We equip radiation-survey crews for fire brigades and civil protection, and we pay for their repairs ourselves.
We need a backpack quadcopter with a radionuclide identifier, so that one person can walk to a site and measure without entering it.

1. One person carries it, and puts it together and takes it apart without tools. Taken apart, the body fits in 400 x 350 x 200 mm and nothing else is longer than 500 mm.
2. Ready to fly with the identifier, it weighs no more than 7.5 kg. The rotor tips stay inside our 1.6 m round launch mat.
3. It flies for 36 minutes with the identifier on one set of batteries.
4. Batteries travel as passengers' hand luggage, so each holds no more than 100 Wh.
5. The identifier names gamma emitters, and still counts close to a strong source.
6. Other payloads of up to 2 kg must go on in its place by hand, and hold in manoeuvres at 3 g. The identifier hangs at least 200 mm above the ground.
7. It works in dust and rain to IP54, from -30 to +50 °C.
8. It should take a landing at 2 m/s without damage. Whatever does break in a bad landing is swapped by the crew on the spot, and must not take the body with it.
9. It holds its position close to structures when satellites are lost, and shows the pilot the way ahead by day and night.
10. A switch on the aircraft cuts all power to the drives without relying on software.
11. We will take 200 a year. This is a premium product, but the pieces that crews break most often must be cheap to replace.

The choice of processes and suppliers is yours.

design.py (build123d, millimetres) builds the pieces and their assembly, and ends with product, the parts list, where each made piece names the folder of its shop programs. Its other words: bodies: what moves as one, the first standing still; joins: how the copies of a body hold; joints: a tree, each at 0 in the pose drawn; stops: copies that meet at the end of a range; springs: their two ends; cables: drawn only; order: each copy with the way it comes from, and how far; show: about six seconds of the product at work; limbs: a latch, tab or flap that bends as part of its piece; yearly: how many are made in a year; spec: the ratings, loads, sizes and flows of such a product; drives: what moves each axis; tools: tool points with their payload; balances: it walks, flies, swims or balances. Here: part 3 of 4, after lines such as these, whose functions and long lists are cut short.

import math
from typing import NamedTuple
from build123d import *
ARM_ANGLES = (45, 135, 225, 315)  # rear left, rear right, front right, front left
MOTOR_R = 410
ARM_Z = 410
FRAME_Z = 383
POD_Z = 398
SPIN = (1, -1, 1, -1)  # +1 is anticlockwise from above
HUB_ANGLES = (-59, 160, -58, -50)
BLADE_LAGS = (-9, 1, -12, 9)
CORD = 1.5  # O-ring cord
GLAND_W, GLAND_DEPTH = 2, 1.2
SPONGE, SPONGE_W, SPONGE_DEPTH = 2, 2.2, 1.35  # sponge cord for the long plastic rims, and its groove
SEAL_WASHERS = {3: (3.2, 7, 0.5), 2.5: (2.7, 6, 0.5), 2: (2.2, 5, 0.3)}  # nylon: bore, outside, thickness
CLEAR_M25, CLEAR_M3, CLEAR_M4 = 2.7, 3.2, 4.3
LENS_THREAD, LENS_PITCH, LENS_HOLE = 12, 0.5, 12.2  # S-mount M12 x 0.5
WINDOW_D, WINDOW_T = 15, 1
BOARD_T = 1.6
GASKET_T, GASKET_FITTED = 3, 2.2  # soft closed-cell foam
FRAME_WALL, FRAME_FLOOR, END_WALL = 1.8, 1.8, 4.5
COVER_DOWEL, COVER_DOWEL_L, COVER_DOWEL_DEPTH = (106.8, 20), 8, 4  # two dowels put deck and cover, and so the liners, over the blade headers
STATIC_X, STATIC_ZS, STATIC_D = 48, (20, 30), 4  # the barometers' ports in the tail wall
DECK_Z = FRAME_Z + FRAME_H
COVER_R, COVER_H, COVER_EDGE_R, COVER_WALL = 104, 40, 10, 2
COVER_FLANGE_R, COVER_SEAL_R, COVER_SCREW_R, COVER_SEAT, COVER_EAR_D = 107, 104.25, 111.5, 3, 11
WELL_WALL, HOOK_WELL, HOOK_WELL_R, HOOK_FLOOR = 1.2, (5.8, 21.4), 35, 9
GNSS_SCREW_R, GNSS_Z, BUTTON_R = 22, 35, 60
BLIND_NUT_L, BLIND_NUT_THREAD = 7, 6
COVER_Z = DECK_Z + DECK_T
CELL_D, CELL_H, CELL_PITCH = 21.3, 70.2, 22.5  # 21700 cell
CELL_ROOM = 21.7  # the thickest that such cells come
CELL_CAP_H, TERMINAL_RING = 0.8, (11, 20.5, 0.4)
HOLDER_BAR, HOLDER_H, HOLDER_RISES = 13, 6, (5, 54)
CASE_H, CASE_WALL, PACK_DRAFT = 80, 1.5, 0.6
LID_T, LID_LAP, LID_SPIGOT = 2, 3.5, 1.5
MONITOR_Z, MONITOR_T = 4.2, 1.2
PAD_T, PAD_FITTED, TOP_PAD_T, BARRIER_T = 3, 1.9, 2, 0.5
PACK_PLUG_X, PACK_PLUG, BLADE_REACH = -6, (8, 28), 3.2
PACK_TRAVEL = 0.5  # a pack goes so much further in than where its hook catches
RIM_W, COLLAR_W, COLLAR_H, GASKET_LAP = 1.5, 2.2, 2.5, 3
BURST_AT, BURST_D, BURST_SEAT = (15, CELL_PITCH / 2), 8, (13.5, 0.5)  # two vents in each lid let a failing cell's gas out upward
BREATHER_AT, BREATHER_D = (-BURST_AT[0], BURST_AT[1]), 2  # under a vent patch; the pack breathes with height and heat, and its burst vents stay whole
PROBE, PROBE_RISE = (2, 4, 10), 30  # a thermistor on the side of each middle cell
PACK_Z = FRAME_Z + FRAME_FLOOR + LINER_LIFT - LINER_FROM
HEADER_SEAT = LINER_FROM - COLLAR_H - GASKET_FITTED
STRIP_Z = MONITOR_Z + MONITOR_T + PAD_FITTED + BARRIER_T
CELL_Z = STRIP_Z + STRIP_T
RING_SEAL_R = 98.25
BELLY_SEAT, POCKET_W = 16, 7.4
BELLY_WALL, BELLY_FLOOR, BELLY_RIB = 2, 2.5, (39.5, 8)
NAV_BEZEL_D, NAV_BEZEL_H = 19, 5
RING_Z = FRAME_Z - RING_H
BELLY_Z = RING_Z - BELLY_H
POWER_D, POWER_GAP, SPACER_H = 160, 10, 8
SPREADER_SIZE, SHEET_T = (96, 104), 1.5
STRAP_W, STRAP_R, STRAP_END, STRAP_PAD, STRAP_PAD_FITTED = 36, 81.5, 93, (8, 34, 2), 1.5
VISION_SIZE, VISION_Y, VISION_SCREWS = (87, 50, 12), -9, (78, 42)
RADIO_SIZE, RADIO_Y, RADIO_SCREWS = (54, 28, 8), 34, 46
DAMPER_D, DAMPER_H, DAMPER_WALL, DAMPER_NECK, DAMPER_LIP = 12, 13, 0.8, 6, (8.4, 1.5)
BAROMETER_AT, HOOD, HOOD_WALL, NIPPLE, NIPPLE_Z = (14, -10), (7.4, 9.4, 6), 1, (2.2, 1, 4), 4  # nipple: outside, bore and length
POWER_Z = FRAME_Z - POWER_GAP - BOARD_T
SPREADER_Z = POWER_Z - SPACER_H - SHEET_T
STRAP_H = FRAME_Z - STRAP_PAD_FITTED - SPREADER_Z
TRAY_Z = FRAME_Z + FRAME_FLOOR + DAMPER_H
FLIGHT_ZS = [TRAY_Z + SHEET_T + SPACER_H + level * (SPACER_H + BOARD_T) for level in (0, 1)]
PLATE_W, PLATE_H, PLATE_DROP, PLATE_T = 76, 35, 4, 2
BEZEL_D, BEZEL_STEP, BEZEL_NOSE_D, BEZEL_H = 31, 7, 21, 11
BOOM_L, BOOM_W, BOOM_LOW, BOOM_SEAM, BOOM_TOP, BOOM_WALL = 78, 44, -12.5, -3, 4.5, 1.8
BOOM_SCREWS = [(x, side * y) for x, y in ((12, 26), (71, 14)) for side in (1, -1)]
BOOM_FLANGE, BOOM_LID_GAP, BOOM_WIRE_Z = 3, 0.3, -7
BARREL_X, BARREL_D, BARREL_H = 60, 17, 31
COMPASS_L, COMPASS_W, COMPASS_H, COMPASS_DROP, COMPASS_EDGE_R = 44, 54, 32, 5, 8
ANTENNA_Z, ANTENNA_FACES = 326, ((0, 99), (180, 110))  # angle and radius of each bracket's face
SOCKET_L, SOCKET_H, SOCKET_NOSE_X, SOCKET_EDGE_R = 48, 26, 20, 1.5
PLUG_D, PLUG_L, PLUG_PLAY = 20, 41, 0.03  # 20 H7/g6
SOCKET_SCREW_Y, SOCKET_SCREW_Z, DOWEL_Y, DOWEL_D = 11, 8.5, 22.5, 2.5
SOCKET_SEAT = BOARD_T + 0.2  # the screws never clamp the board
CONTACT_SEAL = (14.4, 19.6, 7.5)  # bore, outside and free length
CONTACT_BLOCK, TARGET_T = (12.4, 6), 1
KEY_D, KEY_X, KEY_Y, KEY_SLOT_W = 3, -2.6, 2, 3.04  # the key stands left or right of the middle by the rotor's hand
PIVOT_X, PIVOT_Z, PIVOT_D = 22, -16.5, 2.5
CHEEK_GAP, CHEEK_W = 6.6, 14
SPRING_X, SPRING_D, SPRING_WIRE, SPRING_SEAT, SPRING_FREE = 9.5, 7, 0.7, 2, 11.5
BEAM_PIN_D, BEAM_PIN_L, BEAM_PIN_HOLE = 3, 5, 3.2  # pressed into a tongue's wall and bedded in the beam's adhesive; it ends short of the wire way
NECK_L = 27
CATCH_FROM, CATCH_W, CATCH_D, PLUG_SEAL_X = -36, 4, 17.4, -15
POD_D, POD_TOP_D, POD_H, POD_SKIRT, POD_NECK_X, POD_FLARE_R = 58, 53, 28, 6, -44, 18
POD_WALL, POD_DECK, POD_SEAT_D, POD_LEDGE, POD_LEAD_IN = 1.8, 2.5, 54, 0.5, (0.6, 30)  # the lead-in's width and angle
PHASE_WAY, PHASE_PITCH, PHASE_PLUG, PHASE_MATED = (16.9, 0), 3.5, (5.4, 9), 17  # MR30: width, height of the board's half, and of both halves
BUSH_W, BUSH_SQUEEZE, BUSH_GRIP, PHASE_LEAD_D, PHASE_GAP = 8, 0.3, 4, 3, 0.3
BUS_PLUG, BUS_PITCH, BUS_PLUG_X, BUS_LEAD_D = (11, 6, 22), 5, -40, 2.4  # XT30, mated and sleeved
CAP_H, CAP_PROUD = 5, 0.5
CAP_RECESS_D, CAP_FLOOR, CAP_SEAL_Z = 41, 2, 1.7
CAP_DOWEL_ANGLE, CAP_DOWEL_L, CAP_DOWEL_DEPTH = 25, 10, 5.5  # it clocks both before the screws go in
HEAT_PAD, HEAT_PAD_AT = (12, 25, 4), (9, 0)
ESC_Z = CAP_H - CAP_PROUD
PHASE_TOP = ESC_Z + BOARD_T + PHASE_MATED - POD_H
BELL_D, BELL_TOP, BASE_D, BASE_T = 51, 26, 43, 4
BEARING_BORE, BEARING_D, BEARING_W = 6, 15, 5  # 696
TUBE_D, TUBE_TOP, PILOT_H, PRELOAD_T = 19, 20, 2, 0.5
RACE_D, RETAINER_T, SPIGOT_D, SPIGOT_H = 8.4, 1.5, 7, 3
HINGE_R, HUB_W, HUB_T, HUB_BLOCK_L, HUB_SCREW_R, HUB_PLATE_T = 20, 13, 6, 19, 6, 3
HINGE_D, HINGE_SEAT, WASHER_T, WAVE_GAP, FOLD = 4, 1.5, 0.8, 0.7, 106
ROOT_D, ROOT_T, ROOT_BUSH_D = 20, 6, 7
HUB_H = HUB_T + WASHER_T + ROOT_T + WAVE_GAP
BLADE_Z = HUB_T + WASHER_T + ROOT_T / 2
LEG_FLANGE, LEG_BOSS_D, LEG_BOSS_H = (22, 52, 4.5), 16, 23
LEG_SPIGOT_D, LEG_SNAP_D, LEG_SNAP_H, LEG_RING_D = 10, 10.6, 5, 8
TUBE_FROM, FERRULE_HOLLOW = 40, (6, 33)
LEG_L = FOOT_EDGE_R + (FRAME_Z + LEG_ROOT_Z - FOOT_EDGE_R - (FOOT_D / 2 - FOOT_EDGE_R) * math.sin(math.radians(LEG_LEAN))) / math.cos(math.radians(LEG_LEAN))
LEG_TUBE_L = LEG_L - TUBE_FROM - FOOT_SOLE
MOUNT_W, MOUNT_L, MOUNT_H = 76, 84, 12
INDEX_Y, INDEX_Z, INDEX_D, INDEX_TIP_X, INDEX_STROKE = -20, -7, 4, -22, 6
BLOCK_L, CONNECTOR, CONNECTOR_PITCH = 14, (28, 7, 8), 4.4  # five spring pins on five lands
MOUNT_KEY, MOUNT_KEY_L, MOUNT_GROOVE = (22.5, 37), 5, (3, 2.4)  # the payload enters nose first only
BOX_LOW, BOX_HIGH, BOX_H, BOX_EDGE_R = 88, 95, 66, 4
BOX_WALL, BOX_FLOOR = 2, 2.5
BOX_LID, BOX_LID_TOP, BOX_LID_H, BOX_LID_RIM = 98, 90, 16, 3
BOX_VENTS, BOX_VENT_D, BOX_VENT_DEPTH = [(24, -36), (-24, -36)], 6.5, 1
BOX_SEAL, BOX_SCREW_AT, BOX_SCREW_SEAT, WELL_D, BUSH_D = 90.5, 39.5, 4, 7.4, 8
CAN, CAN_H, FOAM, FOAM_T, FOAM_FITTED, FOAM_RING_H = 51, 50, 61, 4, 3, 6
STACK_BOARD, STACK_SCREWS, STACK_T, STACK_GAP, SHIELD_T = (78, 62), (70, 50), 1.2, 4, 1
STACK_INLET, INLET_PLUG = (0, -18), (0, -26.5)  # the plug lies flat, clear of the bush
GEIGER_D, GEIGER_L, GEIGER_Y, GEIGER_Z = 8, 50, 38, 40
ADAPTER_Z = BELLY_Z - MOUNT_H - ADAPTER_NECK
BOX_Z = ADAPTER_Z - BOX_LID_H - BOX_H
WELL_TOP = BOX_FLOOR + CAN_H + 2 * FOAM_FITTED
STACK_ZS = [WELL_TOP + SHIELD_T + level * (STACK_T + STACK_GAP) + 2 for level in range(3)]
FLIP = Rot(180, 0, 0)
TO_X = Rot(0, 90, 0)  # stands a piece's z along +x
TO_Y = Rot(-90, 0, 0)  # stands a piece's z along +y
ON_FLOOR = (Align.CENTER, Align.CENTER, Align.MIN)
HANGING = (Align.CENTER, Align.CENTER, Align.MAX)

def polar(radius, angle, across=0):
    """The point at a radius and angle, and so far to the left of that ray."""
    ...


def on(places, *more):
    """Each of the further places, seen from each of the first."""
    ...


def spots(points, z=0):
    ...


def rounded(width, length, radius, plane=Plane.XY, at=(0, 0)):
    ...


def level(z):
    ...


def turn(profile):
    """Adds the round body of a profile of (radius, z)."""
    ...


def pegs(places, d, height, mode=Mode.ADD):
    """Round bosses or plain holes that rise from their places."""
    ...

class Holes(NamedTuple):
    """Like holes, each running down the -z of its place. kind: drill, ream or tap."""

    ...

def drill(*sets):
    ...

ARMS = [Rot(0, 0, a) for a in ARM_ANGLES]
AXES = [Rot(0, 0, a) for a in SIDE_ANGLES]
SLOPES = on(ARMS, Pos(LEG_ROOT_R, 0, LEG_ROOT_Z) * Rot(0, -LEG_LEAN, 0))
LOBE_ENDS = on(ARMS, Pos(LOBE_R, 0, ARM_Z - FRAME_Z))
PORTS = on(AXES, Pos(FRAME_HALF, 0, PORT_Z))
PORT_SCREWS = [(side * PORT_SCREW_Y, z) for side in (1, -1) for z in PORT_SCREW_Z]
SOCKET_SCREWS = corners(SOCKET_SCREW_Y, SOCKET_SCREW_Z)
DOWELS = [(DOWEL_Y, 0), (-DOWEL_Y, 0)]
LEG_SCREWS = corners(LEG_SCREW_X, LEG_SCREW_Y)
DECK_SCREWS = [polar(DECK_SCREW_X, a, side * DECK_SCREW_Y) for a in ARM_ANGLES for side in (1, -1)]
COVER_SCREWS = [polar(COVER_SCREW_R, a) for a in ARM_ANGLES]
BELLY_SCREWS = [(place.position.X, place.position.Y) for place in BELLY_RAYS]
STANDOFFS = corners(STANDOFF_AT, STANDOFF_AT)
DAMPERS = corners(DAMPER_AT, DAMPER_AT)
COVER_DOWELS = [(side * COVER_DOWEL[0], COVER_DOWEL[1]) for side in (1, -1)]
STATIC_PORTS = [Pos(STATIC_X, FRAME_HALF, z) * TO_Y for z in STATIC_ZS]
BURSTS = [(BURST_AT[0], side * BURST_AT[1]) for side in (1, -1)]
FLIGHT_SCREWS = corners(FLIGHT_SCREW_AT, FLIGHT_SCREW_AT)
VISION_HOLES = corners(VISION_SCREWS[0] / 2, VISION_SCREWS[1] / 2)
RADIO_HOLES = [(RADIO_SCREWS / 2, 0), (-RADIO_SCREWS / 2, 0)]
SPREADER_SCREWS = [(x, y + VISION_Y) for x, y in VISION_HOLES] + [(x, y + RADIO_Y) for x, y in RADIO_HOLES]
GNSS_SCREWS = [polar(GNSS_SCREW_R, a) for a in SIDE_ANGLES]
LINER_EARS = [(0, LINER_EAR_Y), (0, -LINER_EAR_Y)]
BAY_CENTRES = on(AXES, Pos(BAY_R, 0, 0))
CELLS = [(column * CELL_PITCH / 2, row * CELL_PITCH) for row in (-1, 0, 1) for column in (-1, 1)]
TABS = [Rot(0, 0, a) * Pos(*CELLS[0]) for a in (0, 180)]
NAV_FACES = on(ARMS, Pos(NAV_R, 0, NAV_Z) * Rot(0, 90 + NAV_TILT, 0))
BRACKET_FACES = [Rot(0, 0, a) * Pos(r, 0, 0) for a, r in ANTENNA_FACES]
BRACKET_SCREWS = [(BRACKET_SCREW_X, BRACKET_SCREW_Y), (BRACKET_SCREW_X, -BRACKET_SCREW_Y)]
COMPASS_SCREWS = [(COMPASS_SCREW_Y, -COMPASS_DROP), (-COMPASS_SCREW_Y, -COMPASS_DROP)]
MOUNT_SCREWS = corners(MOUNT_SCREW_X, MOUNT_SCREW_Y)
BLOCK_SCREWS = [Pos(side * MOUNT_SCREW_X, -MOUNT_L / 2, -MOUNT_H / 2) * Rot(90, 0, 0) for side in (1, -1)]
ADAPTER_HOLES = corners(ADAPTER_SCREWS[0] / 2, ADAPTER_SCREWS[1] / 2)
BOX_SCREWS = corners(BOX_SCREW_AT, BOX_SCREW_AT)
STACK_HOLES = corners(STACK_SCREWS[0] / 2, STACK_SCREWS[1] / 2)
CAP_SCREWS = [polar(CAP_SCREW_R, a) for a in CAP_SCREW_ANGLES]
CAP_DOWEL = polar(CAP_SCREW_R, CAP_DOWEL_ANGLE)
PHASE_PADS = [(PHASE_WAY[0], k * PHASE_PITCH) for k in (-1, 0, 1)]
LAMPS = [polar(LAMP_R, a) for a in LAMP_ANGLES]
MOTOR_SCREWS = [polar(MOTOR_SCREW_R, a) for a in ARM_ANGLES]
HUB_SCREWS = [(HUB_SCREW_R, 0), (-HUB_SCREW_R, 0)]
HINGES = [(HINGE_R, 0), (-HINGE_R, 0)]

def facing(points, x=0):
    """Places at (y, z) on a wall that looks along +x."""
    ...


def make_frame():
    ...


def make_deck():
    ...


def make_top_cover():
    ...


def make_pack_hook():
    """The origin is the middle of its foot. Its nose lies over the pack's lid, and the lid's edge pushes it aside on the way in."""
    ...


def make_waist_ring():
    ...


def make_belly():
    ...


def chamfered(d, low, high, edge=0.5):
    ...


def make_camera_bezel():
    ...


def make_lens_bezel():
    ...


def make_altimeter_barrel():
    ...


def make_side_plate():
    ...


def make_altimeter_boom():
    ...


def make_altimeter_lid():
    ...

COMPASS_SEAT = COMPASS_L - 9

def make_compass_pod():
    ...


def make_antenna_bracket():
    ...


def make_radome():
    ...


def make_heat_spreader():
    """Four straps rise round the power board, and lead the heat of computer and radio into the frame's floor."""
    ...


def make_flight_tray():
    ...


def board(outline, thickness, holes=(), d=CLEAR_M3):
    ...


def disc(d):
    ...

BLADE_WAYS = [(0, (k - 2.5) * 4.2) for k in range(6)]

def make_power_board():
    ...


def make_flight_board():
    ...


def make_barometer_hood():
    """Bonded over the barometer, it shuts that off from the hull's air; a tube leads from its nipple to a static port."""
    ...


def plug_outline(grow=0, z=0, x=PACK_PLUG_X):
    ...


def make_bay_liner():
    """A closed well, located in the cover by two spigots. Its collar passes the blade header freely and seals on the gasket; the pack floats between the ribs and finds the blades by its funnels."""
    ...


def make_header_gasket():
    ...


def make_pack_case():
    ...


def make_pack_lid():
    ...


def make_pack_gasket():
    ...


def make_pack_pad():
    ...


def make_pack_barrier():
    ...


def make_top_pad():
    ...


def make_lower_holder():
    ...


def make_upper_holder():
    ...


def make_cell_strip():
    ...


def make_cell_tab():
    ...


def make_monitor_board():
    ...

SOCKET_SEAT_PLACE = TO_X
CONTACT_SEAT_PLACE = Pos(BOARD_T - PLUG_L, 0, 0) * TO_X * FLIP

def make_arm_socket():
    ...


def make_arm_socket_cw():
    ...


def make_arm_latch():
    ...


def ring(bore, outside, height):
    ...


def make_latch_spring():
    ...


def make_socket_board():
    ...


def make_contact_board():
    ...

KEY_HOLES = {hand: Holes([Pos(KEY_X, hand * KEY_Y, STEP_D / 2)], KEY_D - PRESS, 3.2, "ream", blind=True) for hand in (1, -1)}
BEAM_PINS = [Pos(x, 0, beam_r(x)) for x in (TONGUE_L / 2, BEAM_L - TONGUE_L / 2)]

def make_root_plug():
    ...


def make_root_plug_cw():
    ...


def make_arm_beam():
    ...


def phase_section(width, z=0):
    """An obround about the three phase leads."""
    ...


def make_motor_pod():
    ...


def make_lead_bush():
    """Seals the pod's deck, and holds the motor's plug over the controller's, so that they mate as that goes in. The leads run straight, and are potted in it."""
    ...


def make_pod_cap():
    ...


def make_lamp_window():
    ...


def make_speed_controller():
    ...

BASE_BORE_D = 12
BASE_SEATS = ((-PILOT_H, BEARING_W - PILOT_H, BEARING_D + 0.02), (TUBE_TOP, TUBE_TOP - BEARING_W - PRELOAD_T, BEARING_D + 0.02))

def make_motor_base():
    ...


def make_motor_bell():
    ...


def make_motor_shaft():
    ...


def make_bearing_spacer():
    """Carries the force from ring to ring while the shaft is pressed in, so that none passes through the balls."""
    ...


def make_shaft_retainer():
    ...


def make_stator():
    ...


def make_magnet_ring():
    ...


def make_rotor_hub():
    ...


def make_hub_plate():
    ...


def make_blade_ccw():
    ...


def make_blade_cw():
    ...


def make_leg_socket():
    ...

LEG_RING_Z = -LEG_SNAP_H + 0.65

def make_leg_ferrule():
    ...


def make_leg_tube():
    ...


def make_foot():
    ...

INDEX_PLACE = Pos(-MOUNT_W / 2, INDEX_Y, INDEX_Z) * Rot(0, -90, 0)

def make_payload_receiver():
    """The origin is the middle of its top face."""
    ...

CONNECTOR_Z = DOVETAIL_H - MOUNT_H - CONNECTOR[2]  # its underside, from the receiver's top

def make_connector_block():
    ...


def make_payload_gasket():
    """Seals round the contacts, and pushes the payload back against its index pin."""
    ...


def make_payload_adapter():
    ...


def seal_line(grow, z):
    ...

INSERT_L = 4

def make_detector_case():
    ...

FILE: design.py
def make_detector_lid():
    ceiling = BOX_LID_H - 2.5
    with BuildPart() as lid:
        loft([rounded(BOX_HIGH, BOX_HIGH, BOX_EDGE_R), rounded(BOX_LID_TOP, BOX_LID_TOP, BOX_EDGE_R, level(BOX_LID_H))])
        fillet(lid.edges().group_by(Axis.Z)[-1], 2)
        extrude(rounded(BOX_LID, BOX_LID, BOX_EDGE_R + 1.5), BOX_LID_RIM)
        with BuildPart(mode=Mode.SUBTRACT):
            loft([rounded(86, 86, 2), rounded(84, 84, 2, level(ceiling))])
            pegs(spots(BOX_SCREWS), 10.4, ceiling, Mode.SUBTRACT)
        drill(Holes(spots(BOX_SCREWS, BOX_LID_H), WELL_D, BOX_LID_H - BOX_SCREW_SEAT), Holes(spots(BOX_SCREWS + ADAPTER_HOLES, BOX_LID_H), CLEAR_M3 + 0.2, BOX_LID_H),
              Holes([Pos(*STACK_INLET, BOX_LID_H)], BUSH_D, BOX_LID_H))
    return lid.part


CRYSTAL_WIRE = (0, 18)


def make_foam_pad():
    return board(rounded(FOAM - 0.2, FOAM - 0.2, 2), FOAM_T, [CRYSTAL_WIRE], 8)


def make_foam_ring():
    with BuildPart() as foam:
        extrude(rounded(FOAM, FOAM, 2), FOAM_RING_H)
        extrude(rounded(CAN - 2, CAN - 2, 2), FOAM_RING_H, mode=Mode.SUBTRACT)
    return foam.part


def make_shield_plate():
    with BuildPart() as shield:
        extrude(rounded(STACK_BOARD[0], FOAM + 4, 4), SHIELD_T)
        drill(Holes(spots(STACK_HOLES, SHIELD_T), CLEAR_M3, SHIELD_T), Holes(spots([CRYSTAL_WIRE], SHIELD_T), BUSH_D, SHIELD_T))
    return shield.part


def stack_board():
    with BuildSketch() as outline:
        add(rounded(*STACK_BOARD, 3))
        with Locations(CRYSTAL_WIRE):
            Circle(4, mode=Mode.SUBTRACT)
    return board(outline.sketch, STACK_T, STACK_HOLES)


def make_bias_board():
    return stack_board()


def make_digitiser_board():
    return stack_board()


def make_interface_board():
    return stack_board()


# ================================================================ bought parts
HEADS = {  # head diameter, head height, key
    "ISO4762": {3: (5.5, 3, 2.5), 4: (7, 4, 3)},
    "ISO7380": {2.5: (4.7, 1.4, 1.5), 3: (5.7, 1.65, 2)},
    "TAPPING": {2.2: (4.2, 1.83, 1.5), 2.9: (5.5, 2.41, 2)},
}


def hex_socket(key, top, depth):
    with BuildSketch(level(top)) as sketch:
        RegularPolygon(key / 2, 6, major_radius=False)
    extrude(sketch.sketch, -depth, mode=Mode.SUBTRACT)


def make_screw(standard, d, length):
    across, high, key = HEADS[standard][d]
    r, head = d / 2, across / 2
    tip = [(0.1 * d, -length), (r, 0.8 * d - length)] if standard == "TAPPING" else [(0.38 * d, -length), (r, 0.12 * d - length)]
    crown = {"ISO4762": [(head, 0.9 * high), (0.91 * head, high)], "ISO7380": [(head, 0.15 * high), (0.8 * head, 0.62 * high), (0.48 * head, high)],
             "TAPPING": [(head, 0.55 * high), (0.66 * head, high)]}[standard]
    with BuildPart() as screw:
        turn([(0, -length), *tip, (r, 0), (head, 0), *crown, (0, high)])
        hex_socket(key, high, 0.55 * high)
    return screw.part


HINGE_SHOULDER, HINGE_THREAD = HUB_H + HUB_PLATE_T - HUB_T + HINGE_SEAT, 4


def make_hinge_screw():
    r, end = HINGE_D / 2 - 0.01, -HINGE_SHOULDER - HINGE_THREAD
    with BuildPart() as screw:
        turn([(0, end), (1.5, end), (1.5, -HINGE_SHOULDER), (r, -HINGE_SHOULDER), (r, 0), (3.5, 0), (3.5, 2.6), (3.1, 3), (0, 3)])
        hex_socket(2, 3, 1.8)
    return screw.part


def make_dowel(d, length):
    with BuildPart() as pin:
        turn([(0, 0), *chamfered(d, 0, length, d / 10), (0, length)])
    return pin.part


def make_o_ring(bore, cord=CORD):
    with BuildPart() as seal:
        Torus((bore + cord) / 2, cord / 2)
    return seal.part


def make_cord_seal():
    path = seal_line(0, 0).face().outer_wire()
    with BuildPart() as seal:
        with BuildSketch(Plane(path @ 0, z_dir=path % 0)):
            Circle(SPONGE / 2)
        sweep(path=path)
    return seal.part


def make_thin_nut(d, across, high):
    with BuildPart() as nut:
        with BuildSketch():
            RegularPolygon(across / 2, 6, major_radius=False)
            Circle(d / 2, mode=Mode.SUBTRACT)
        extrude(amount=high)
    return nut.part


def stepped(*steps, bore=0):
    """A round unit from steps of (diameter, from, to)."""
    with BuildPart() as unit:
        turn([(bore / 2, steps[0][1]), *[(d / 2, z) for d, *ends in steps for z in ends], (bore / 2, steps[-1][2])])
    return unit.part


def blocks(*boxes, holes=()):
    """A unit from boxes of (x, y, z from, z to), centred on z, less its holes."""
    with BuildPart() as unit:
        for x, y, low, high in boxes:
            extrude(rounded(x, y, min(x, y) / 12, level(low)), high - low)
        drill(*holes)
    return unit.part


NAV_BARREL, NOSE_BARREL, RANGE_BARREL = 5.4, 10, 6.8


def make_rangefinder():
    with BuildPart() as unit:
        extrude(rounded(24, 20, 3), -11)
        Cylinder(LENS_THREAD / 2, RANGE_BARREL, align=ON_FLOOR)
    return unit.part


def make_damper():
    """A hollow ball with a neck and a lip at each end, which button into floor and tray."""
    neck, (lip_d, lip_h), ball = DAMPER_NECK / 2, DAMPER_LIP, DAMPER_D / 2
    lip, bore, low, high = lip_d / 2, neck - 1.2, -FRAME_FLOOR, DAMPER_H + SHEET_T
    outside = [(neck, low - lip_h), (lip, low - 0.5), (lip, low), (neck, low), (neck, 0), (lip, 0), (lip, 2), (ball + 0.7, DAMPER_H / 2, 9), (lip, DAMPER_H - 2), (lip, DAMPER_H),
               (neck, DAMPER_H), (neck, high), (lip, high), (lip, high + 0.5), (neck, high + lip_h)]
    inside = [(bore, high + lip_h), (bore, DAMPER_H - 1.5), (lip - DAMPER_WALL, DAMPER_H - 2), (ball + 0.7 - DAMPER_WALL, DAMPER_H / 2, 8), (lip - DAMPER_WALL, 2), (bore, 1.5), (bore, low - lip_h)]
    with BuildPart() as damper:
        turn(outside + inside)
    return damper.part


def make_static_port():
    return stepped((NIPPLE[0], -STATIC_D - NIPPLE[2], -STATIC_D), (STATIC_D, -STATIC_D, 0), (2 * STATIC_D, 0, 1), bore=NIPPLE[1])


def make_cell_probe():
    """The origin is on its cell's axis; it lies in a bed of heat-conducting adhesive."""
    thick, width, length = PROBE
    with BuildPart() as probe:
        extrude(rounded(2 * thick, width, 0.8, at=(CELL_D / 2, 0)), length)
        pegs([Pos(0, 0, 0)], CELL_ROOM, length, Mode.SUBTRACT)
    return probe.part


def make_motor_plug():
    """What stands out of the controller's half when they are mated; the halves stop just short of each other, so that the cap's screws don't load them."""
    length = PHASE_MATED - PHASE_PLUG[1] - PHASE_GAP
    with BuildPart() as plug:
        extrude(phase_section(PHASE_PLUG[0], PHASE_TOP), -length)
        drill(Holes(spots(PHASE_PADS, PHASE_TOP), PHASE_LEAD_D, length))
    return plug.part


def make_bus_plug():
    width, height, length = BUS_PLUG
    with BuildPart() as plug:
        extrude(rounded(width, height, 2, Plane.YZ), -length)
        cups = [(BUS_PITCH / 2, 0), (-BUS_PITCH / 2, 0)]
        drill(Holes(facing(cups) + facing(cups, 2 - length), BUS_LEAD_D, 2))
    return plug.part


def make_gnss_receiver():
    with BuildPart() as unit:
        Cylinder(GNSS_SCREW_R + 3, BOARD_T, align=HANGING)
        extrude(rounded(25, 25, 3), 7)
        extrude(rounded(22, 17, 1, level(-BOARD_T)), -3)
        drill(Holes(spots(GNSS_SCREWS), 2.4, BOARD_T))
    return unit.part


def make_blind_nut():
    with BuildPart() as nut:
        turn([(1.5, -0.9), (2.1, -0.9), (2.1, 0), (3.2, 0), (3.2, 2), (2.2, 2), (2.2, BLIND_NUT_L), (0, BLIND_NUT_L), (0, BLIND_NUT_THREAD), (1.5, BLIND_NUT_THREAD)])
    return nut.part


# net, place and diameter of each contact: three for each pole and two for each CAN line, so that any one of these may fail
SPRING_PINS = [*[(net, (x, y), 2) for net, y in (("VBAT", 1.6), ("GND", -1.6)) for x in (-2.8, 0, 2.8)],
               *[(net, (x, y), 1) for x, nets in ((-5.2, "ID CANL CANL"), (5.2, "CANH CANH GND")) for net, y in zip(nets.split(), (1.8, 0, -1.8))]]
HEADER_H = PACK_Z - POWER_Z - BOARD_T


def make_spring_pins():
    with BuildPart() as block:
        extrude(rounded(*CONTACT_BLOCK, 1), 2.5)
        for _, at, d in SPRING_PINS:
            pegs(spots([at]), d, SOCKET_L - PLUG_L - SOCKET_SEAT - TARGET_T)
    return block.part


def make_blade_header():
    with BuildPart() as header:
        extrude(plug_outline(x=0), HEADER_H - PACK_TRAVEL - 0.2)
        chamfer(header.edges().group_by(Axis.Z)[-1], 0.9)
        extrude(plug_outline(GASKET_LAP, HEADER_H + HEADER_SEAT, 0), -1.5)
        with Locations(*BLADE_WAYS):
            Box(5, 0.8, HEADER_H + BLADE_REACH, align=ON_FLOOR)
    return header.part


def make_blade_receptacle():
    with BuildPart() as receptacle:
        extrude(plug_outline(x=0), MONITOR_Z)
        with Locations(*BLADE_WAYS):
            Box(5.8, 0.8, BLADE_REACH + PACK_TRAVEL + 0.1, align=ON_FLOOR, mode=Mode.SUBTRACT)
        # a funnel before each slot
        with BuildSketch():
            with Locations(*BLADE_WAYS):
                Rectangle(7, 2)
        extrude(amount=0.85, taper=35, mode=Mode.SUBTRACT)
    return receptacle.part


def payload_connector(pins):
    """The aircraft's half has flush lands; the payload's stands back by the gasket, and has the spring pins."""
    with BuildPart() as half:
        with Locations((0, GASKET_FITTED + CONNECTOR[1] / 2 if pins else -CONNECTOR[1] / 2, CONNECTOR[2] / 2)):
            Box(*CONNECTOR)
        if pins:
            pegs([Pos(k * CONNECTOR_PITCH, 0, CONNECTOR[2] / 2) * TO_Y for k in range(-2, 3)], 2, GASKET_FITTED)
    return half.part


INDEX_THREAD_L, INDEX_HEX_H = 9, 3


def make_index_body():
    with BuildPart() as body:
        with BuildSketch():
            RegularPolygon(4.5, 6, major_radius=False)
        extrude(amount=INDEX_HEX_H)
        Cylinder(3, INDEX_THREAD_L, align=HANGING)
        Cylinder(INDEX_D / 2, 40, mode=Mode.SUBTRACT)
    return body.part


def make_index_pin():
    r, tip = INDEX_D / 2 - 0.02, -MOUNT_W / 2 - INDEX_TIP_X
    with BuildPart() as pin:
        turn([(0, tip), (r - 0.5, tip), (r, tip + 0.5), (r, INDEX_HEX_H), (4, INDEX_HEX_H), (4, 8), (5.5, 10), (5.5, 14, 1.5), (0, 14)])
    return pin.part


# ================================================================ where everything stands
FRAME, DECK, COVER, BELLY = Pos(0, 0, FRAME_Z), Pos(0, 0, DECK_Z), Pos(0, 0, COVER_Z), Pos(0, 0, BELLY_Z)
POWER, SPREADER, TRAY = Pos(0, 0, POWER_Z), Pos(0, 0, SPREADER_Z), Pos(0, 0, TRAY_Z)
BOX, BOX_TOP, ADAPTER = Pos(0, 0, BOX_Z), Pos(0, 0, BOX_Z + BOX_H), Pos(0, 0, ADAPTER_Z)
SOCKETS = on([FRAME], *LOBE_ENDS)
PIVOTS = on(SOCKETS, Pos(PIVOT_X, 0, PIVOT_Z))
PLUGS = on(SOCKETS, Pos(SOCKET_L, 0, 0))
PODS = on(ARMS, Pos(MOTOR_R, 0, POD_Z))
CAPS = on(PODS, Pos(0, 0, -CAP_PROUD))
MOTORS = on(PODS, Pos(0, 0, POD_H))
ROTORS = [Pos(*polar(MOTOR_R, a), POD_Z + POD_H) * Rot(0, 0, turned) for a, turned in zip(ARM_ANGLES, HUB_ANGLES)]
HUBS = on(ROTORS, Pos(0, 0, BELL_TOP))
BLADES = [hub * Rot(0, 0, half) * Pos(HINGE_R, 0, BLADE_Z) * Rot(0, 0, way * lag) for hub, lag in zip(HUBS, BLADE_LAGS) for half, way in ((0, 1), (180, -1))]
BEARINGS = [Pos(0, 0, -PILOT_H), Pos(0, 0, TUBE_TOP - BEARING_W)]
LEGS = on([FRAME], *SLOPES)
PACKS = on([Pos(0, 0, PACK_Z)], *BAY_CENTRES)
HOOKS = on(AXES, COVER * Pos(HOOK_WELL_R, 0, HOOK_FLOOR))
COMPASS, TAIL, BOOM, NOSE = on([FRAME], *PORTS)
NAVS = on([BELLY], *NAV_FACES)
BRACKETS = on([Pos(0, 0, ANTENNA_Z)], *BRACKET_FACES)
BARREL = BOOM * Pos(BARREL_X, 0, BOOM_LOW) * FLIP
BUTTON = COVER * Pos(*polar(BUTTON_R, ARM_ANGLES[0]), COVER_H)
PAYLOAD_PLUG = BELLY * Pos(0, -MOUNT_L / 2, CONNECTOR_Z)
STRIPS = [Pos(0, row * CELL_PITCH, CELL_Z + CELL_H) for row in (-1, 0, 1)] + [Pos(side * CELL_PITCH / 2, -side * CELL_PITCH / 2, STRIP_Z) * Rot(0, 0, 90) for side in (1, -1)]
CELLS_UP = (1, 0, 0, 1, 1, 0)
CELL_PLACES = [Pos(x, y, CELL_Z) if up else Pos(x, y, CELL_Z + CELL_H) * FLIP for (x, y), up in zip(CELLS, CELLS_UP)]
PROBES = [Pos(*CELLS[cell], CELL_Z + PROBE_RISE) * Rot(0, 0, angle) for cell, angle in ((2, -45), (3, 135))]  # each faces the gap that its leads go down
HOODS = [Pos(*BAROMETER_AT, z + BOARD_T) for z in FLIGHT_ZS]
SEAL_LIFT = SPONGE / 2 - SPONGE_DEPTH  # of a cord's middle over the face that its groove is cut in
WINDOW_SEATS = on([*on(NAVS, Pos(0, 0, NAV_BEZEL_H)), BARREL * Pos(0, 0, BARREL_H), NOSE * TO_X * Pos(0, 0, PLATE_T + BEZEL_H)], Pos(0, 0, -WINDOW_T - 0.5))
KEYS = [plug * KEY_HOLES[hand].places[0] * Pos(0, 0, -KEY_HOLES[hand].depth) for plug, hand in zip(PLUGS, SPIN)]

# standard parts by their job: the standard, diameter and length, and the places
# every screw that goes into metal has thread-locking compound on it
SCREWS = {
    "Socket screw": ("ISO4762", 3, 12, on(on(SOCKETS, *facing(SOCKET_SCREWS, -END_WALL)), FLIP)),
    "Leg screw": ("ISO7380", 3, 10, on(on(LEGS, *spots(LEG_SCREWS, -LEG_FLANGE[2])), FLIP)),
    "Deck screw": ("ISO7380", 3, 6, spots(DECK_SCREWS, COVER_Z)),
    "Cover screw": ("ISO7380", 3, 8, spots(COVER_SCREWS, COVER_Z + COVER_SEAT)),
    "Liner screw": ("TAPPING", 2.9, 9.5, on(BAY_CENTRES, *spots(LINER_EARS, COVER_Z + COVER_H))),
    "Hook screw": ("TAPPING", 2.2, 9.5, on(HOOKS, Pos(0, 0, -COVER_WALL) * FLIP)),
    "Module screw": ("TAPPING", 2.2, 6.5, on(spots(GNSS_SCREWS, COVER_Z + GNSS_Z - BOARD_T) + on([COMPASS], *facing(COMPASS_SCREWS, COMPASS_SEAT - BOARD_T)), FLIP)),
    "Port screw": ("ISO7380", 3, 8, on([COMPASS, TAIL, BOOM * Pos(BOOM_FLANGE - PLATE_T, 0, 0), NOSE], *facing(PORT_SCREWS, PLATE_T))),
    "Boom screw": ("TAPPING", 2.2, 9.5, on([BOOM], *spots(BOOM_SCREWS, BOOM_SEAM + 3))),
    "Power screw": ("ISO4762", 3, 25, on(spots(STANDOFFS, SPREADER_Z), FLIP)),
    "Spreader screw": ("ISO7380", 3, 6, spots(SPREADER_SCREWS, SPREADER_Z + SHEET_T)),
    "Flight screw": ("ISO4762", 3, 25, spots(FLIGHT_SCREWS, FLIGHT_ZS[1] + BOARD_T)),
    "Belly screw": ("ISO4762", 3, 35, on(spots(BELLY_SCREWS, BELLY_Z + BELLY_SEAT), FLIP)),
    "Bracket screw": ("TAPPING", 2.9, 9.5, on(BRACKET_FACES, *spots(BRACKET_SCREWS, BELLY_Z + BELLY_FLOOR))),
    "Mount screw": ("ISO4762", 4, 12, spots(MOUNT_SCREWS, BELLY_Z + 4 + WASHER_T)),
    "Block screw": ("ISO4762", 3, 12, on(on([BELLY], *BLOCK_SCREWS), Pos(0, 0, 7))),
    "Motor screw": ("ISO4762", 3, 6, on(on(MOTORS, *spots(MOTOR_SCREWS, -POD_DECK)), FLIP)),
    "Cap screw": ("ISO7380", 2.5, 12, on(on(CAPS, *spots(CAP_SCREWS)), FLIP)),
    "Retainer screw": ("ISO4762", 3, 8, on(ROTORS, Pos(0, 0, -PILOT_H - RETAINER_T) * FLIP)),
    "Hub screw": ("ISO4762", 3, 20, on(HUBS, *spots(HUB_SCREWS, HUB_H + HUB_PLATE_T))),
    "Adapter screw": ("ISO7380", 3, 8, on(spots(ADAPTER_HOLES, ADAPTER_Z - 2.5), FLIP)),
    "Lid screw": ("ISO4762", 3, 8, on([BOX_TOP], *spots(BOX_SCREWS, BOX_SCREW_SEAT))),
    "Stack screw": ("ISO7380", 3, 20, on([BOX], *spots(STACK_HOLES, STACK_ZS[2] + STACK_T))),
}
# screws that pass inside a seal stand on nylon washers
SEALED = {"Liner screw": 3, "Hook screw": 2, "Belly screw": 3, "Cap screw": 2.5, "Lid screw": 3}
SPONGE_RINGS = {"Cover seal": 2 * COVER_SEAL_R - SPONGE, "Ring seal": 2 * RING_SEAL_R - SPONGE}
O_RINGS = {"Plug seal": 17.5, "Cap seal": 51.5, "Leg ring": LEG_RING_D}
SPACERS = {"Long spacer": POWER_GAP, "Spacer": SPACER_H, "Short spacer": STACK_GAP, "Thin spacer": STACK_ZS[0] - WELL_TOP - SHIELD_T}


def copies(piece, places):
    return [place * piece for place in places]


def handed(places, hand):
    return [place for place, spin in zip(places, SPIN) if spin == hand]


def screws(job):
    *size, places = SCREWS[job]
    return copies(make_screw(*size), on(places, Pos(0, 0, SEAL_WASHERS[SEALED[job]][2] if job in SEALED else 0)))


def washers(job):
    return copies(ring(*SEAL_WASHERS[SEALED[job]]), SCREWS[job][-1])


def spacers(job, places):
    return copies(ring(CLEAR_M3, 5.5, SPACERS[job]), places)


if __name__ == "__main__":
    assembly = Compound(children=[
        FRAME * make_frame(),  # Frame-1
        DECK * make_deck(),  # Deck-1
        COVER * make_top_cover(),  # Top cover-1
        Pos(0, 0, RING_Z) * make_waist_ring(),  # Waist ring-1
        BELLY * make_belly(),  # Belly-1
        Pos(0, 0, COVER_Z - SEAL_LIFT) * make_o_ring(SPONGE_RINGS["Cover seal"], SPONGE),  # Cover seal-1
        Pos(0, 0, FRAME_Z + SEAL_LIFT) * make_o_ring(SPONGE_RINGS["Ring seal"], SPONGE),  # Ring seal-1
        *copies(stepped((4.2, -0.9, 0), (6.3, 0, 1.5), bore=3), on(spots(FLIGHT_SCREWS, TRAY_Z), FLIP)),  # Clinch nut
        *copies(make_blind_nut(), on(spots(COVER_SCREWS, DECK_Z), FLIP)),  # Blind nut
        *copies(make_dowel(DOWEL_D, COVER_DOWEL_L), spots(COVER_DOWELS, DECK_Z - COVER_DOWEL_DEPTH)),  # Cover dowel
        *copies(make_bay_liner(), PACKS),  # Bay liner
        *copies(make_pack_hook(), HOOKS),  # Pack hook
        COVER * Pos(0, 0, GNSS_Z) * make_gnss_receiver(),  # Satellite receiver-1
        BUTTON * stepped((8, -14, 0), (11, 0, 1.5), (7, 1.5, 2.5)),  # Power button-1
        BUTTON * Pos(0, 0, -COVER_WALL) * FLIP * make_thin_nut(8, 13, 4),  # Button nut-1
        POWER * make_power_board(),  # Power board-1
        *copies(make_blade_header(), on(PACKS, Pos(PACK_PLUG_X, 0, -HEADER_H))),  # Blade header
        *copies(make_header_gasket(), on(PACKS, Pos(PACK_PLUG_X, 0, HEADER_SEAT))),  # Header gasket
        SPREADER * make_heat_spreader(),  # Heat spreader-1
        *copies(blocks((*STRAP_PAD[:2], 0, STRAP_PAD[2])), on(AXES, SPREADER * Pos(STRAP_END - STRAP_PAD[0] / 2, 0, STRAP_H))),  # Spreader pad
        SPREADER * Pos(0, VISION_Y) * blocks((*VISION_SIZE[:2], -VISION_SIZE[2], 0), holes=[Holes(spots(VISION_HOLES), 3, 6)]),  # Vision computer-1
        SPREADER * Pos(0, RADIO_Y) * blocks((*RADIO_SIZE[:2], -RADIO_SIZE[2], 0), holes=[Holes(spots(RADIO_HOLES), 3, 6)]),  # Radio-1
        *spacers("Long spacer", spots(STANDOFFS, POWER_Z + BOARD_T)),  # Long spacer
        *spacers("Spacer", spots(STANDOFFS, POWER_Z - SPACER_H) + [p for z in FLIGHT_ZS for p in spots(FLIGHT_SCREWS, z - SPACER_H)]),  # Spacer
        *copies(make_damper(), spots(DAMPERS, FRAME_Z + FRAME_FLOOR)),  # Damper
        TRAY * make_flight_tray(),  # Flight tray-1
        *copies(make_flight_board(), [Pos(0, 0, z) for z in FLIGHT_ZS]),  # Flight board
        *copies(make_barometer_hood(), HOODS),  # Barometer hood
        *copies(make_static_port(), on([FRAME], *STATIC_PORTS)),  # Static port
        *copies(make_side_plate(), [NOSE, TAIL]),  # Side plate
        NOSE * TO_X * Pos(0, 0, PLATE_T) * make_lens_bezel(),  # Lens bezel-1
        NOSE * TO_X * stepped((20, -11, 0), (LENS_THREAD, 0, NOSE_BARREL)),  # Nose camera-1
        TAIL * TO_X * Pos(0, 0, PLATE_T) * stepped((12, -9, 0), (17, 0, 3), (15, 3, 6)),  # Vent-1
        TAIL * TO_X * FLIP * make_thin_nut(12, 18, 6),  # Vent nut-1
        BOOM * make_altimeter_boom(),  # Altimeter boom-1
        BOOM * make_altimeter_lid(),  # Altimeter lid-1
        BARREL * make_altimeter_barrel(),  # Altimeter barrel-1
        BARREL * Pos(0, 0, -BOOM_WALL) * make_rangefinder(),  # Rangefinder-1
        COMPASS * make_compass_pod(),  # Compass pod-1
        COMPASS * Pos(COMPASS_SEAT, 0, -COMPASS_DROP) * TO_X * blocks((8, 8, -BOARD_T - 2, -BOARD_T), (14, 22, -BOARD_T, 0), holes=[Holes(spots([(0, y) for y, z in COMPASS_SCREWS]), 2.4, BOARD_T)]),  # Compass-1
        *copies(make_camera_bezel(), NAVS),  # Camera bezel
        *copies(stepped((18, -11, 0), (LENS_THREAD, 0, NAV_BARREL)), on(NAVS, Pos(0, 0, -BELLY_WALL))),  # Navigation camera
        *copies(board(disc(WINDOW_D), WINDOW_T), WINDOW_SEATS[:-1]),  # Window
        WINDOW_SEATS[-1] * board(disc(WINDOW_D), WINDOW_T),  # Nose window-1
        *copies(make_antenna_bracket(), BRACKETS),  # Antenna bracket
        *copies(make_radome(), BRACKETS),  # Radome
        *copies(blocks((12, 30, 0, 27)), on(BRACKETS, Pos(0, 0, 19) * TO_X)),  # Antenna
        BELLY * make_payload_receiver(),  # Payload receiver-1
        BELLY * make_connector_block(),  # Connector block-1
        PAYLOAD_PLUG * payload_connector(False),  # Payload receptacle-1
        PAYLOAD_PLUG * Pos(0, 0, CONNECTOR[2] / 2) * TO_Y * make_payload_gasket(),  # Payload gasket-1
        BELLY * Pos(*MOUNT_KEY, -MOUNT_KEY_L) * make_dowel(DOWEL_D, MOUNT_KEY_L),  # Mount key-1
        BELLY * INDEX_PLACE * make_index_body(),  # Index body-1
        BELLY * INDEX_PLACE * make_index_pin(),  # Index pin-1
        *copies(ring(CLEAR_M4, 9, WASHER_T), spots(MOUNT_SCREWS, BELLY_Z + 4)),  # Mount washer
        *copies(make_arm_socket(), handed(SOCKETS, 1)),  # Arm socket
        *copies(make_arm_socket_cw(), handed(SOCKETS, -1)),  # Arm socket CW
        *copies(make_dowel(DOWEL_D, 8), on(SOCKETS, *facing(DOWELS, -3.5))),  # Socket dowel
        *copies(make_socket_board(), on(SOCKETS, SOCKET_SEAT_PLACE * Pos(0, 0, SOCKET_SEAT - BOARD_T))),  # Socket board
        *copies(make_spring_pins(), on(SOCKETS, Pos(SOCKET_SEAT, 0, 0) * TO_X)),  # Spring pins
        *copies(ring(*CONTACT_SEAL), on(SOCKETS, Pos(SOCKET_SEAT, 0, 0) * TO_X)),  # Contact seal
        *copies(make_arm_latch(), PIVOTS),  # Arm latch
        *copies(make_dowel(PIVOT_D, CHEEK_W), on(PIVOTS, Pos(0, -CHEEK_W / 2, 0) * TO_Y)),  # Latch pin
        *copies(make_latch_spring(), on(PIVOTS, Pos(SPRING_X, 0, -SPRING_SEAT))),  # Latch spring
        *copies(make_root_plug(), handed(PLUGS, 1)),  # Root plug
        *copies(make_root_plug_cw(), handed(PLUGS, -1)),  # Root plug CW
        *copies(make_dowel(KEY_D, 6), KEYS),  # Key pin

        *copies(make_o_ring(O_RINGS["Plug seal"]), on(PLUGS, Pos(PLUG_SEAL_X + GLAND_W / 2, 0, 0) * TO_X)),  # Plug seal
        *copies(make_contact_board(), on(PLUGS, CONTACT_SEAT_PLACE)),  # Contact board
        *copies(board(rounded(*CONTACT_BLOCK, 1), TARGET_T), on(PLUGS, CONTACT_SEAT_PLACE * Pos(0, 0, BOARD_T))),  # Contact target
        *copies(make_arm_beam(), on(PLUGS, Pos(NECK_L, 0, 0))),  # Arm beam
        *copies(make_dowel(BEAM_PIN_D, BEAM_PIN_L), on(on(PLUGS, Pos(NECK_L, 0, -BEAM_PIN_L)), *BEAM_PINS)),  # Beam pin
        *copies(make_motor_pod(), PODS),  # Motor pod
        *copies(make_dowel(DOWEL_D, CAP_DOWEL_L), on(PODS, Pos(*CAP_DOWEL, ESC_Z + BOARD_T + CAP_DOWEL_DEPTH - CAP_DOWEL_L))),  # Cap dowel
        *copies(make_lead_bush(), MOTORS),  # Lead bush
        *copies(make_motor_plug(), MOTORS),  # Motor plug
        *copies(make_bus_plug(), on(PODS, Pos(BUS_PLUG_X, 0, ARM_Z - POD_Z))),  # Bus plug
        *copies(make_speed_controller(), on(PODS, Pos(0, 0, ESC_Z))),  # Speed controller
        *copies(blocks((*HEAT_PAD[:2], 0, HEAT_PAD[2])), on(CAPS, Pos(*HEAT_PAD_AT, CAP_FLOOR))),  # Heat pad
        *copies(make_pod_cap(), CAPS),  # Pod cap
        *copies(make_o_ring(O_RINGS["Cap seal"]), on(CAPS, Pos(0, 0, CAP_SEAL_Z + GLAND_W / 2))),  # Cap seal
        *copies(make_lamp_window(), on(CAPS, *spots(LAMPS))),  # Lamp window
        *copies(make_motor_base(), MOTORS),  # Motor base
        *copies(make_stator(), MOTORS),  # Stator
        *copies(ring(9.3, BEARING_D, BEARING_W), on(MOTORS, *BEARINGS)),  # Bearing outer
        *copies(ring(BEARING_BORE, 8.9, BEARING_W), on(MOTORS, *BEARINGS)),  # Bearing inner
        *copies(make_bearing_spacer(), on(ROTORS, Pos(0, 0, BEARING_W - PILOT_H))),  # Bearing spacer
        *copies(ring(BASE_BORE_D - 0.4, BEARING_D - 0.2, PRELOAD_T), on(MOTORS, Pos(0, 0, BASE_SEATS[1][1]))),  # Preload washer
        *copies(make_motor_shaft(), ROTORS),  # Motor shaft
        *copies(make_motor_bell(), ROTORS),  # Motor bell
        *copies(make_magnet_ring(), ROTORS),  # Magnet ring
        *copies(make_shaft_retainer(), on(ROTORS, Pos(0, 0, -PILOT_H - RETAINER_T))),  # Shaft retainer
        *copies(make_rotor_hub(), HUBS),  # Rotor hub
        *copies(make_hub_plate(), on(HUBS, Pos(0, 0, HUB_H))),  # Hub plate
        *copies(ring(CLEAR_M4, 9, WASHER_T), on(HUBS, *spots(HINGES, HUB_T))),  # Blade washer
        *copies(ring(CLEAR_M4, 9, WAVE_GAP), on(HUBS, *spots(HINGES, HUB_H - WAVE_GAP))),  # Wave washer
        *copies(make_hinge_screw(), on(HUBS, *spots(HINGES, HUB_H + HUB_PLATE_T))),  # Hinge screw
        *copies(make_blade_ccw(), [b for k, b in enumerate(BLADES) if SPIN[k // 2] > 0]),  # Blade CCW
        *copies(make_blade_cw(), [b for k, b in enumerate(BLADES) if SPIN[k // 2] < 0]),  # Blade CW
        *copies(ring(HINGE_D + 0.03, ROOT_BUSH_D, ROOT_T), on(BLADES, Pos(0, 0, -ROOT_T / 2))),  # Blade bush
        *copies(make_leg_socket(), LEGS),  # Leg socket
        *copies(make_leg_ferrule(), LEGS),  # Leg ferrule
        *copies(make_o_ring(O_RINGS["Leg ring"]), on(LEGS, Pos(0, 0, LEG_RING_Z))),  # Leg ring
        *copies(make_leg_tube(), on(LEGS, Pos(0, 0, -TUBE_FROM - LEG_TUBE_L))),  # Leg tube
        *copies(make_foot(), on(LEGS, Pos(0, 0, -LEG_L))),  # Foot
        *copies(make_pack_case(), PACKS),  # Pack case
        *copies(make_pack_lid(), on(PACKS, Pos(0, 0, CASE_H))),  # Pack lid
        *copies(board(disc(BURST_SEAT[0] - 0.5), BURST_SEAT[1] - 0.1), on(PACKS, *spots(BURSTS, CASE_H + LID_T - BURST_SEAT[1]))),  # Burst vent
        *copies(make_pack_gasket(), on(PACKS, Pos(0, 0, CASE_H - GASKET_T))),  # Pack gasket
        *copies(make_monitor_board(), on(PACKS, Pos(0, 0, MONITOR_Z + MONITOR_T) * Rot(0, 180, 0))),  # Monitor board
        *copies(make_blade_receptacle(), on(PACKS, Pos(PACK_PLUG_X, 0, 0))),  # Blade receptacle
        *copies(make_pack_pad(), on(PACKS, Pos(0, 0, MONITOR_Z + MONITOR_T))),  # Pack pad
        *copies(make_pack_barrier(), on(PACKS, Pos(0, 0, STRIP_Z - BARRIER_T))),  # Pack barrier
        *copies(make_top_pad(), on(PACKS, Pos(0, 0, CASE_H - TOP_PAD_T))),  # Top pad
        *copies(make_lower_holder(), on(PACKS, Pos(0, 0, CELL_Z + HOLDER_RISES[0]))),  # Lower holder
        *copies(make_upper_holder(), on(PACKS, Pos(0, 0, CELL_Z + HOLDER_RISES[1]))),  # Upper holder
        *copies(stepped((CELL_D, 0, CELL_H - CELL_CAP_H), (10, CELL_H - CELL_CAP_H, CELL_H)), on(PACKS, *CELL_PLACES)),  # Cell
        *copies(ring(*TERMINAL_RING), on(on(PACKS, *CELL_PLACES), Pos(0, 0, CELL_H - CELL_CAP_H))),  # Terminal ring
        *copies(make_cell_probe(), on(PACKS, *PROBES)),  # Cell probe
        *copies(make_cell_strip(), on(PACKS, *STRIPS)),  # Cell strip
        *copies(make_cell_tab(), on(on(PACKS, *TABS), Pos(0, 0, STRIP_Z))),  # Cell tab
        BOX * make_detector_case(),  # Detector case-1
        BOX_TOP * make_detector_lid(),  # Detector lid-1
        BOX_TOP * Pos(0, 0, SEAL_LIFT) * make_cord_seal(),  # Detector seal-1
        *copies(board(disc(BOX_VENT_D - 0.5), 0.4), on([BOX], *on(spots(BOX_VENTS, BOX_VENT_DEPTH), FLIP)) + on(PACKS, Pos(*BREATHER_AT, CASE_H + LID_T - BURST_SEAT[1]))),  # Vent patch
        ADAPTER * make_payload_adapter(),  # Payload adapter-1
        PAYLOAD_PLUG * payload_connector(True),  # Payload plug-1
        *copies(stepped((4, -INSERT_L, 0), bore=3), on([BOX], *spots(BOX_SCREWS, BOX_H), *spots(STACK_HOLES, WELL_TOP))),  # Insert
        *copies(make_foam_pad(), on([BOX], Pos(0, 0, BOX_FLOOR), Pos(0, 0, WELL_TOP - FOAM_T))),  # Foam pad
        *copies(make_foam_ring(), on([BOX], Pos(0, 0, BOX_FLOOR + 9), Pos(0, 0, WELL_TOP - 9 - FOAM_RING_H))),  # Foam ring
        BOX * Pos(0, 0, BOX_FLOOR + FOAM_FITTED) * blocks((CAN, CAN, 0, CAN_H)),  # Crystal-1
        BOX * Pos(-GEIGER_L / 2, GEIGER_Y, GEIGER_Z) * TO_X * stepped((GEIGER_D, 0, GEIGER_L)),  # Geiger tube-1
        BOX * Pos(0, 0, WELL_TOP) * make_shield_plate(),  # Shield plate-1
        *copies(stepped((BUSH_D, -SHIELD_T, 0), (BUSH_D + 1, 0, 0.8), bore=5), [BOX * Pos(*CRYSTAL_WIRE, WELL_TOP + SHIELD_T), ADAPTER * Pos(*STACK_INLET)]),  # Shield bush
        BOX * Pos(0, 0, STACK_ZS[0]) * make_bias_board(),  # Bias board-1
        BOX * Pos(0, 0, STACK_ZS[1]) * make_digitiser_board(),  # Digitiser board-1
        BOX * Pos(0, 0, STACK_ZS[2]) * make_interface_board(),  # Interface board-1
        *spacers("Thin spacer", on([BOX], *spots(STACK_HOLES, WELL_TOP + SHIELD_T))),  # Thin spacer
        *spacers("Short spacer", on([BOX], *[p for z in STACK_ZS[:2] for p in spots(STACK_HOLES, z + STACK_T)])),  # Short spacer
        *washers("Liner screw"),  # Liner screw washer
        *washers("Hook screw"),  # Hook screw washer
        *washers("Belly screw"),  # Belly screw washer
        *washers("Cap screw"),  # Cap screw washer
        *washers("Lid screw"),  # Lid screw washer
        *screws("Socket screw"),  # Socket screw
        *screws("Leg screw"),  # Leg screw
        *screws("Deck screw"),  # Deck screw
        *screws("Cover screw"),  # Cover screw
        *screws("Liner screw"),  # Liner screw
        *screws("Hook screw"),  # Hook screw
        *screws("Module screw"),  # Module screw
        *screws("Port screw"),  # Port screw
        *screws("Boom screw"),  # Boom screw
        *screws("Power screw"),  # Power screw
        *screws("Spreader screw"),  # Spreader screw
        *screws("Flight screw"),  # Flight screw
        *screws("Belly screw"),  # Belly screw
        *screws("Bracket screw"),  # Bracket screw
        *screws("Mount screw"),  # Mount screw
        *screws("Block screw"),  # Block screw
        *screws("Motor screw"),  # Motor screw
        *screws("Cap screw"),  # Cap screw
        *screws("Retainer screw"),  # Retainer screw
        *screws("Hub screw"),  # Hub screw
        *screws("Adapter screw"),  # Adapter screw
        *screws("Lid screw"),  # Lid screw
        *screws("Stack screw"),  # Stack screw
    ])


# ================================================================ the product
GUNMETAL, BLACK, PALE = "#41424b paint", "#17171c plastic", "#d9d4cc paint"
ANODISED, BLACK_ANODISED = "#24252c anodised aluminium", "#141419 anodised aluminium"


def made(material, finish, **more):
    return {"material": material, "finish": finish, **more}


def bought(name, finish, material, grams, *threads, **more):
    return {"bought": name, "finish": finish, "material": material, "grams": grams, **({"threads": list(threads)} if threads else {}), **more}


def thread(male, d, pitch, start, end, at=(0, 0)):
    return {"male": male, "d": d, "pitch": pitch, "from": [*at, start], "to": [*at, end]}


MADE = {
    "Frame": made("aluminium A356", GUNMETAL),
    "Deck": made("aluminium 5052-H32", GUNMETAL),
    "Top cover": made("ASA", "#e4e4e6 plastic"),
    "Pack hook": made("PA12", BLACK),
    "Waist ring": made("PA12", "#a39b98 paint"),
    "Belly": made("PC-ABS", "#555b6b plastic"),
    "Bay liner": made("PC-ABS V0", BLACK),
    "Header gasket": made("foam", "black rubber"),
    "Power board": made("FR4", "green"),
    "Heat spreader": made("aluminium 1050-H14", "aluminium"),
    "Flight tray": made("aluminium 5052-H32", "aluminium"),
    "Flight board": made("FR4", "green"),
    "Barometer hood": made("resin", BLACK),
    "Side plate": made("aluminium 5052-H32", ANODISED),
    "Lens bezel": made("aluminium 6061-T6", "#6d7079 anodised aluminium"),
    "Altimeter boom": made("PA12", "#23252f plastic"),
    "Altimeter lid": made("PA12", "#23252f plastic"),
    "Altimeter barrel": made("aluminium 6061-T6", "#41424b anodised aluminium"),
    "Compass pod": made("PA12", "#b9b6b4 paint"),
    "Camera bezel": made("aluminium 6061-T6", BLACK_ANODISED),
    "Antenna bracket": made("PA12", BLACK),
    "Radome": made("PA12", PALE),
    "Payload receiver": made("aluminium 6061-T6", BLACK_ANODISED),
    "Connector block": made("PA12", BLACK),
    "Payload gasket": made("foam", "black rubber"),
    "Arm socket": made("aluminium A356", GUNMETAL),
    "Arm socket CW": made("aluminium A356", GUNMETAL),
    "Socket board": made("FR4", "green"),
    "Arm latch": made("stainless steel 316", "stainless steel"),
    "Latch spring": made("stainless steel 304", "stainless steel"),
    "Root plug": made("aluminium 7075-T6", ANODISED),
    "Root plug CW": made("aluminium 7075-T6", ANODISED),
    "Contact board": made("FR4", "green"),
    "Arm beam": made("aluminium 6061-T6", ANODISED),
    "Motor pod": made("aluminium A356", GUNMETAL),
    "Lead bush": made("rubber EPDM", "black rubber"),
    "Speed controller": made("FR4", "green"),
    "Pod cap": made("aluminium 6061-T6", "#c2b7a8 anodised aluminium"),
    "Lamp window": made("acrylic", "#1a171d plastic"),
    "Motor base": made("aluminium 6061-T6", BLACK_ANODISED),
    "Motor shaft": made("stainless steel 303", "stainless steel"),
    "Motor bell": made("aluminium 6061-T6", BLACK_ANODISED),
    "Bearing spacer": made("aluminium 7075-T6", "aluminium"),
    "Shaft retainer": made("stainless steel 303", "stainless steel"),
    "Rotor hub": made("aluminium 7075-T6", "aluminium"),
    "Hub plate": made("aluminium 7075-T6", "aluminium"),
    "Blade CCW": made("PA6-GF30", "#1d1c24 plastic"),
    "Blade CW": made("PA6-GF30", "#1d1c24 plastic"),
    "Leg socket": made("aluminium 6061-T6", BLACK_ANODISED),
    "Leg ferrule": made("aluminium 7075-T6", ANODISED),
    "Foot": made("rubber EPDM", "black rubber"),
    "Pack case": made("PC-ABS V0", "#d8d8da plastic"),
    "Pack lid": made("PC-ABS V0", "#d8d8da plastic"),
    "Pack gasket": made("foam", "black rubber"),
    "Monitor board": made("FR4", "green"),
    "Pack pad": made("foam", "black rubber"),
    "Pack barrier": made("PC V0", BLACK),
    "Top pad": made("foam", "black rubber"),
    "Lower holder": made("PC-ABS V0", "#d8d8da plastic"),
    "Upper holder": made("PC-ABS V0", "#d8d8da plastic"),
    "Cell strip": made("copper", "copper"),
    "Cell tab": made("copper", "copper"),
    "Detector case": made("PA12", "#1b1b21 plastic"),
    "Detector lid": made("PA12", "#1b1b21 plastic"),
    "Payload adapter": made("aluminium 6061-T6", BLACK_ANODISED),
    "Foam pad": made("foam", "#55565a plastic"),
    "Foam ring": made("foam", "#55565a plastic"),
    "Shield plate": made("aluminium 5052-H32", "aluminium"),
    "Bias board": made("FR4", "green"),
    "Digitiser board": made("FR4", "green"),
    "Interface board": made("FR4", "green"),
}
MOTOR = "frameless outrunner motor 4312, 24 slots 28 poles, 290 rpm/V, 22 V 600 W"
PLUNGER = "spring index plunger M6 x 0.75, pin 4, stroke 6"
BOUGHT = {
    **{job: {"bought": f"{standard} {'' if standard == 'TAPPING' else 'M'}{d}x{length}", "finish": "stainless steel"} for job, (standard, d, length, _) in SCREWS.items()},
    **{job: {"bought": f"ORING {bore:g}x{CORD}"} for job, bore in O_RINGS.items()},
    **{job: bought(f"silicone sponge cord seal {SPONGE}, spliced to a bore of {bore:g}", "black rubber", "foam", 1) for job, bore in SPONGE_RINGS.items()},
    **{f"{job} washer": {"bought": f"NYLON M{size:g}"} for job, size in SEALED.items()},
    **{job: bought(f"round spacer 5.5 x 3.2 x {high:g}", "aluminium", "aluminium", round(0.042 * high, 2)) for job, high in SPACERS.items()},
    "Clinch nut": {"bought": "CLINCH M3"},
    "Blind nut": bought("self-clinching blind nut M3", "stainless steel", "stainless steel", 0.8, thread(False, 3, 0.5, -0.9, BLIND_NUT_THREAD)),
    "Insert": {"bought": f"INSERT M3x{INSERT_L}"},
    "Button nut": {"bought": "ISO4035 M8x1"},
    "Vent nut": {"bought": "ISO4035 M12x1.5"},
    "Mount washer": {"bought": "ISO7089 M4"},
    "Blade washer": {"bought": "NYLON M4"},
    "Wave washer": bought("wave spring washer 9 x 4.3, free height 1.3, 50 N/mm", "stainless steel", "stainless steel", 0.1),
    "Socket dowel": {"bought": f"ISO2338 {DOWEL_D}x8"},
    "Latch pin": {"bought": f"ISO2338 {PIVOT_D}x{CHEEK_W}", "finish": "stainless steel"},
    "Key pin": {"bought": f"ISO2338 {KEY_D}x6", "finish": "stainless steel"},
    "Beam pin": {"bought": f"ISO2338 {BEAM_PIN_D}x{BEAM_PIN_L}", "finish": "stainless steel"},
    "Cap dowel": {"bought": f"ISO2338 {DOWEL_D}x{CAP_DOWEL_L}", "finish": "stainless steel"},
    "Cover dowel": {"bought": f"ISO2338 {DOWEL_D}x{COVER_DOWEL_L}", "finish": "stainless steel"},
    "Mount key": {"bought": f"ISO2338 {DOWEL_D}x{MOUNT_KEY_L}", "finish": "stainless steel"},
    "Blade bush": bought(f"sintered bronze bush {HINGE_D} x {ROOT_BUSH_D} x {ROOT_T}", "bronze", "sintered bronze", 1.1),
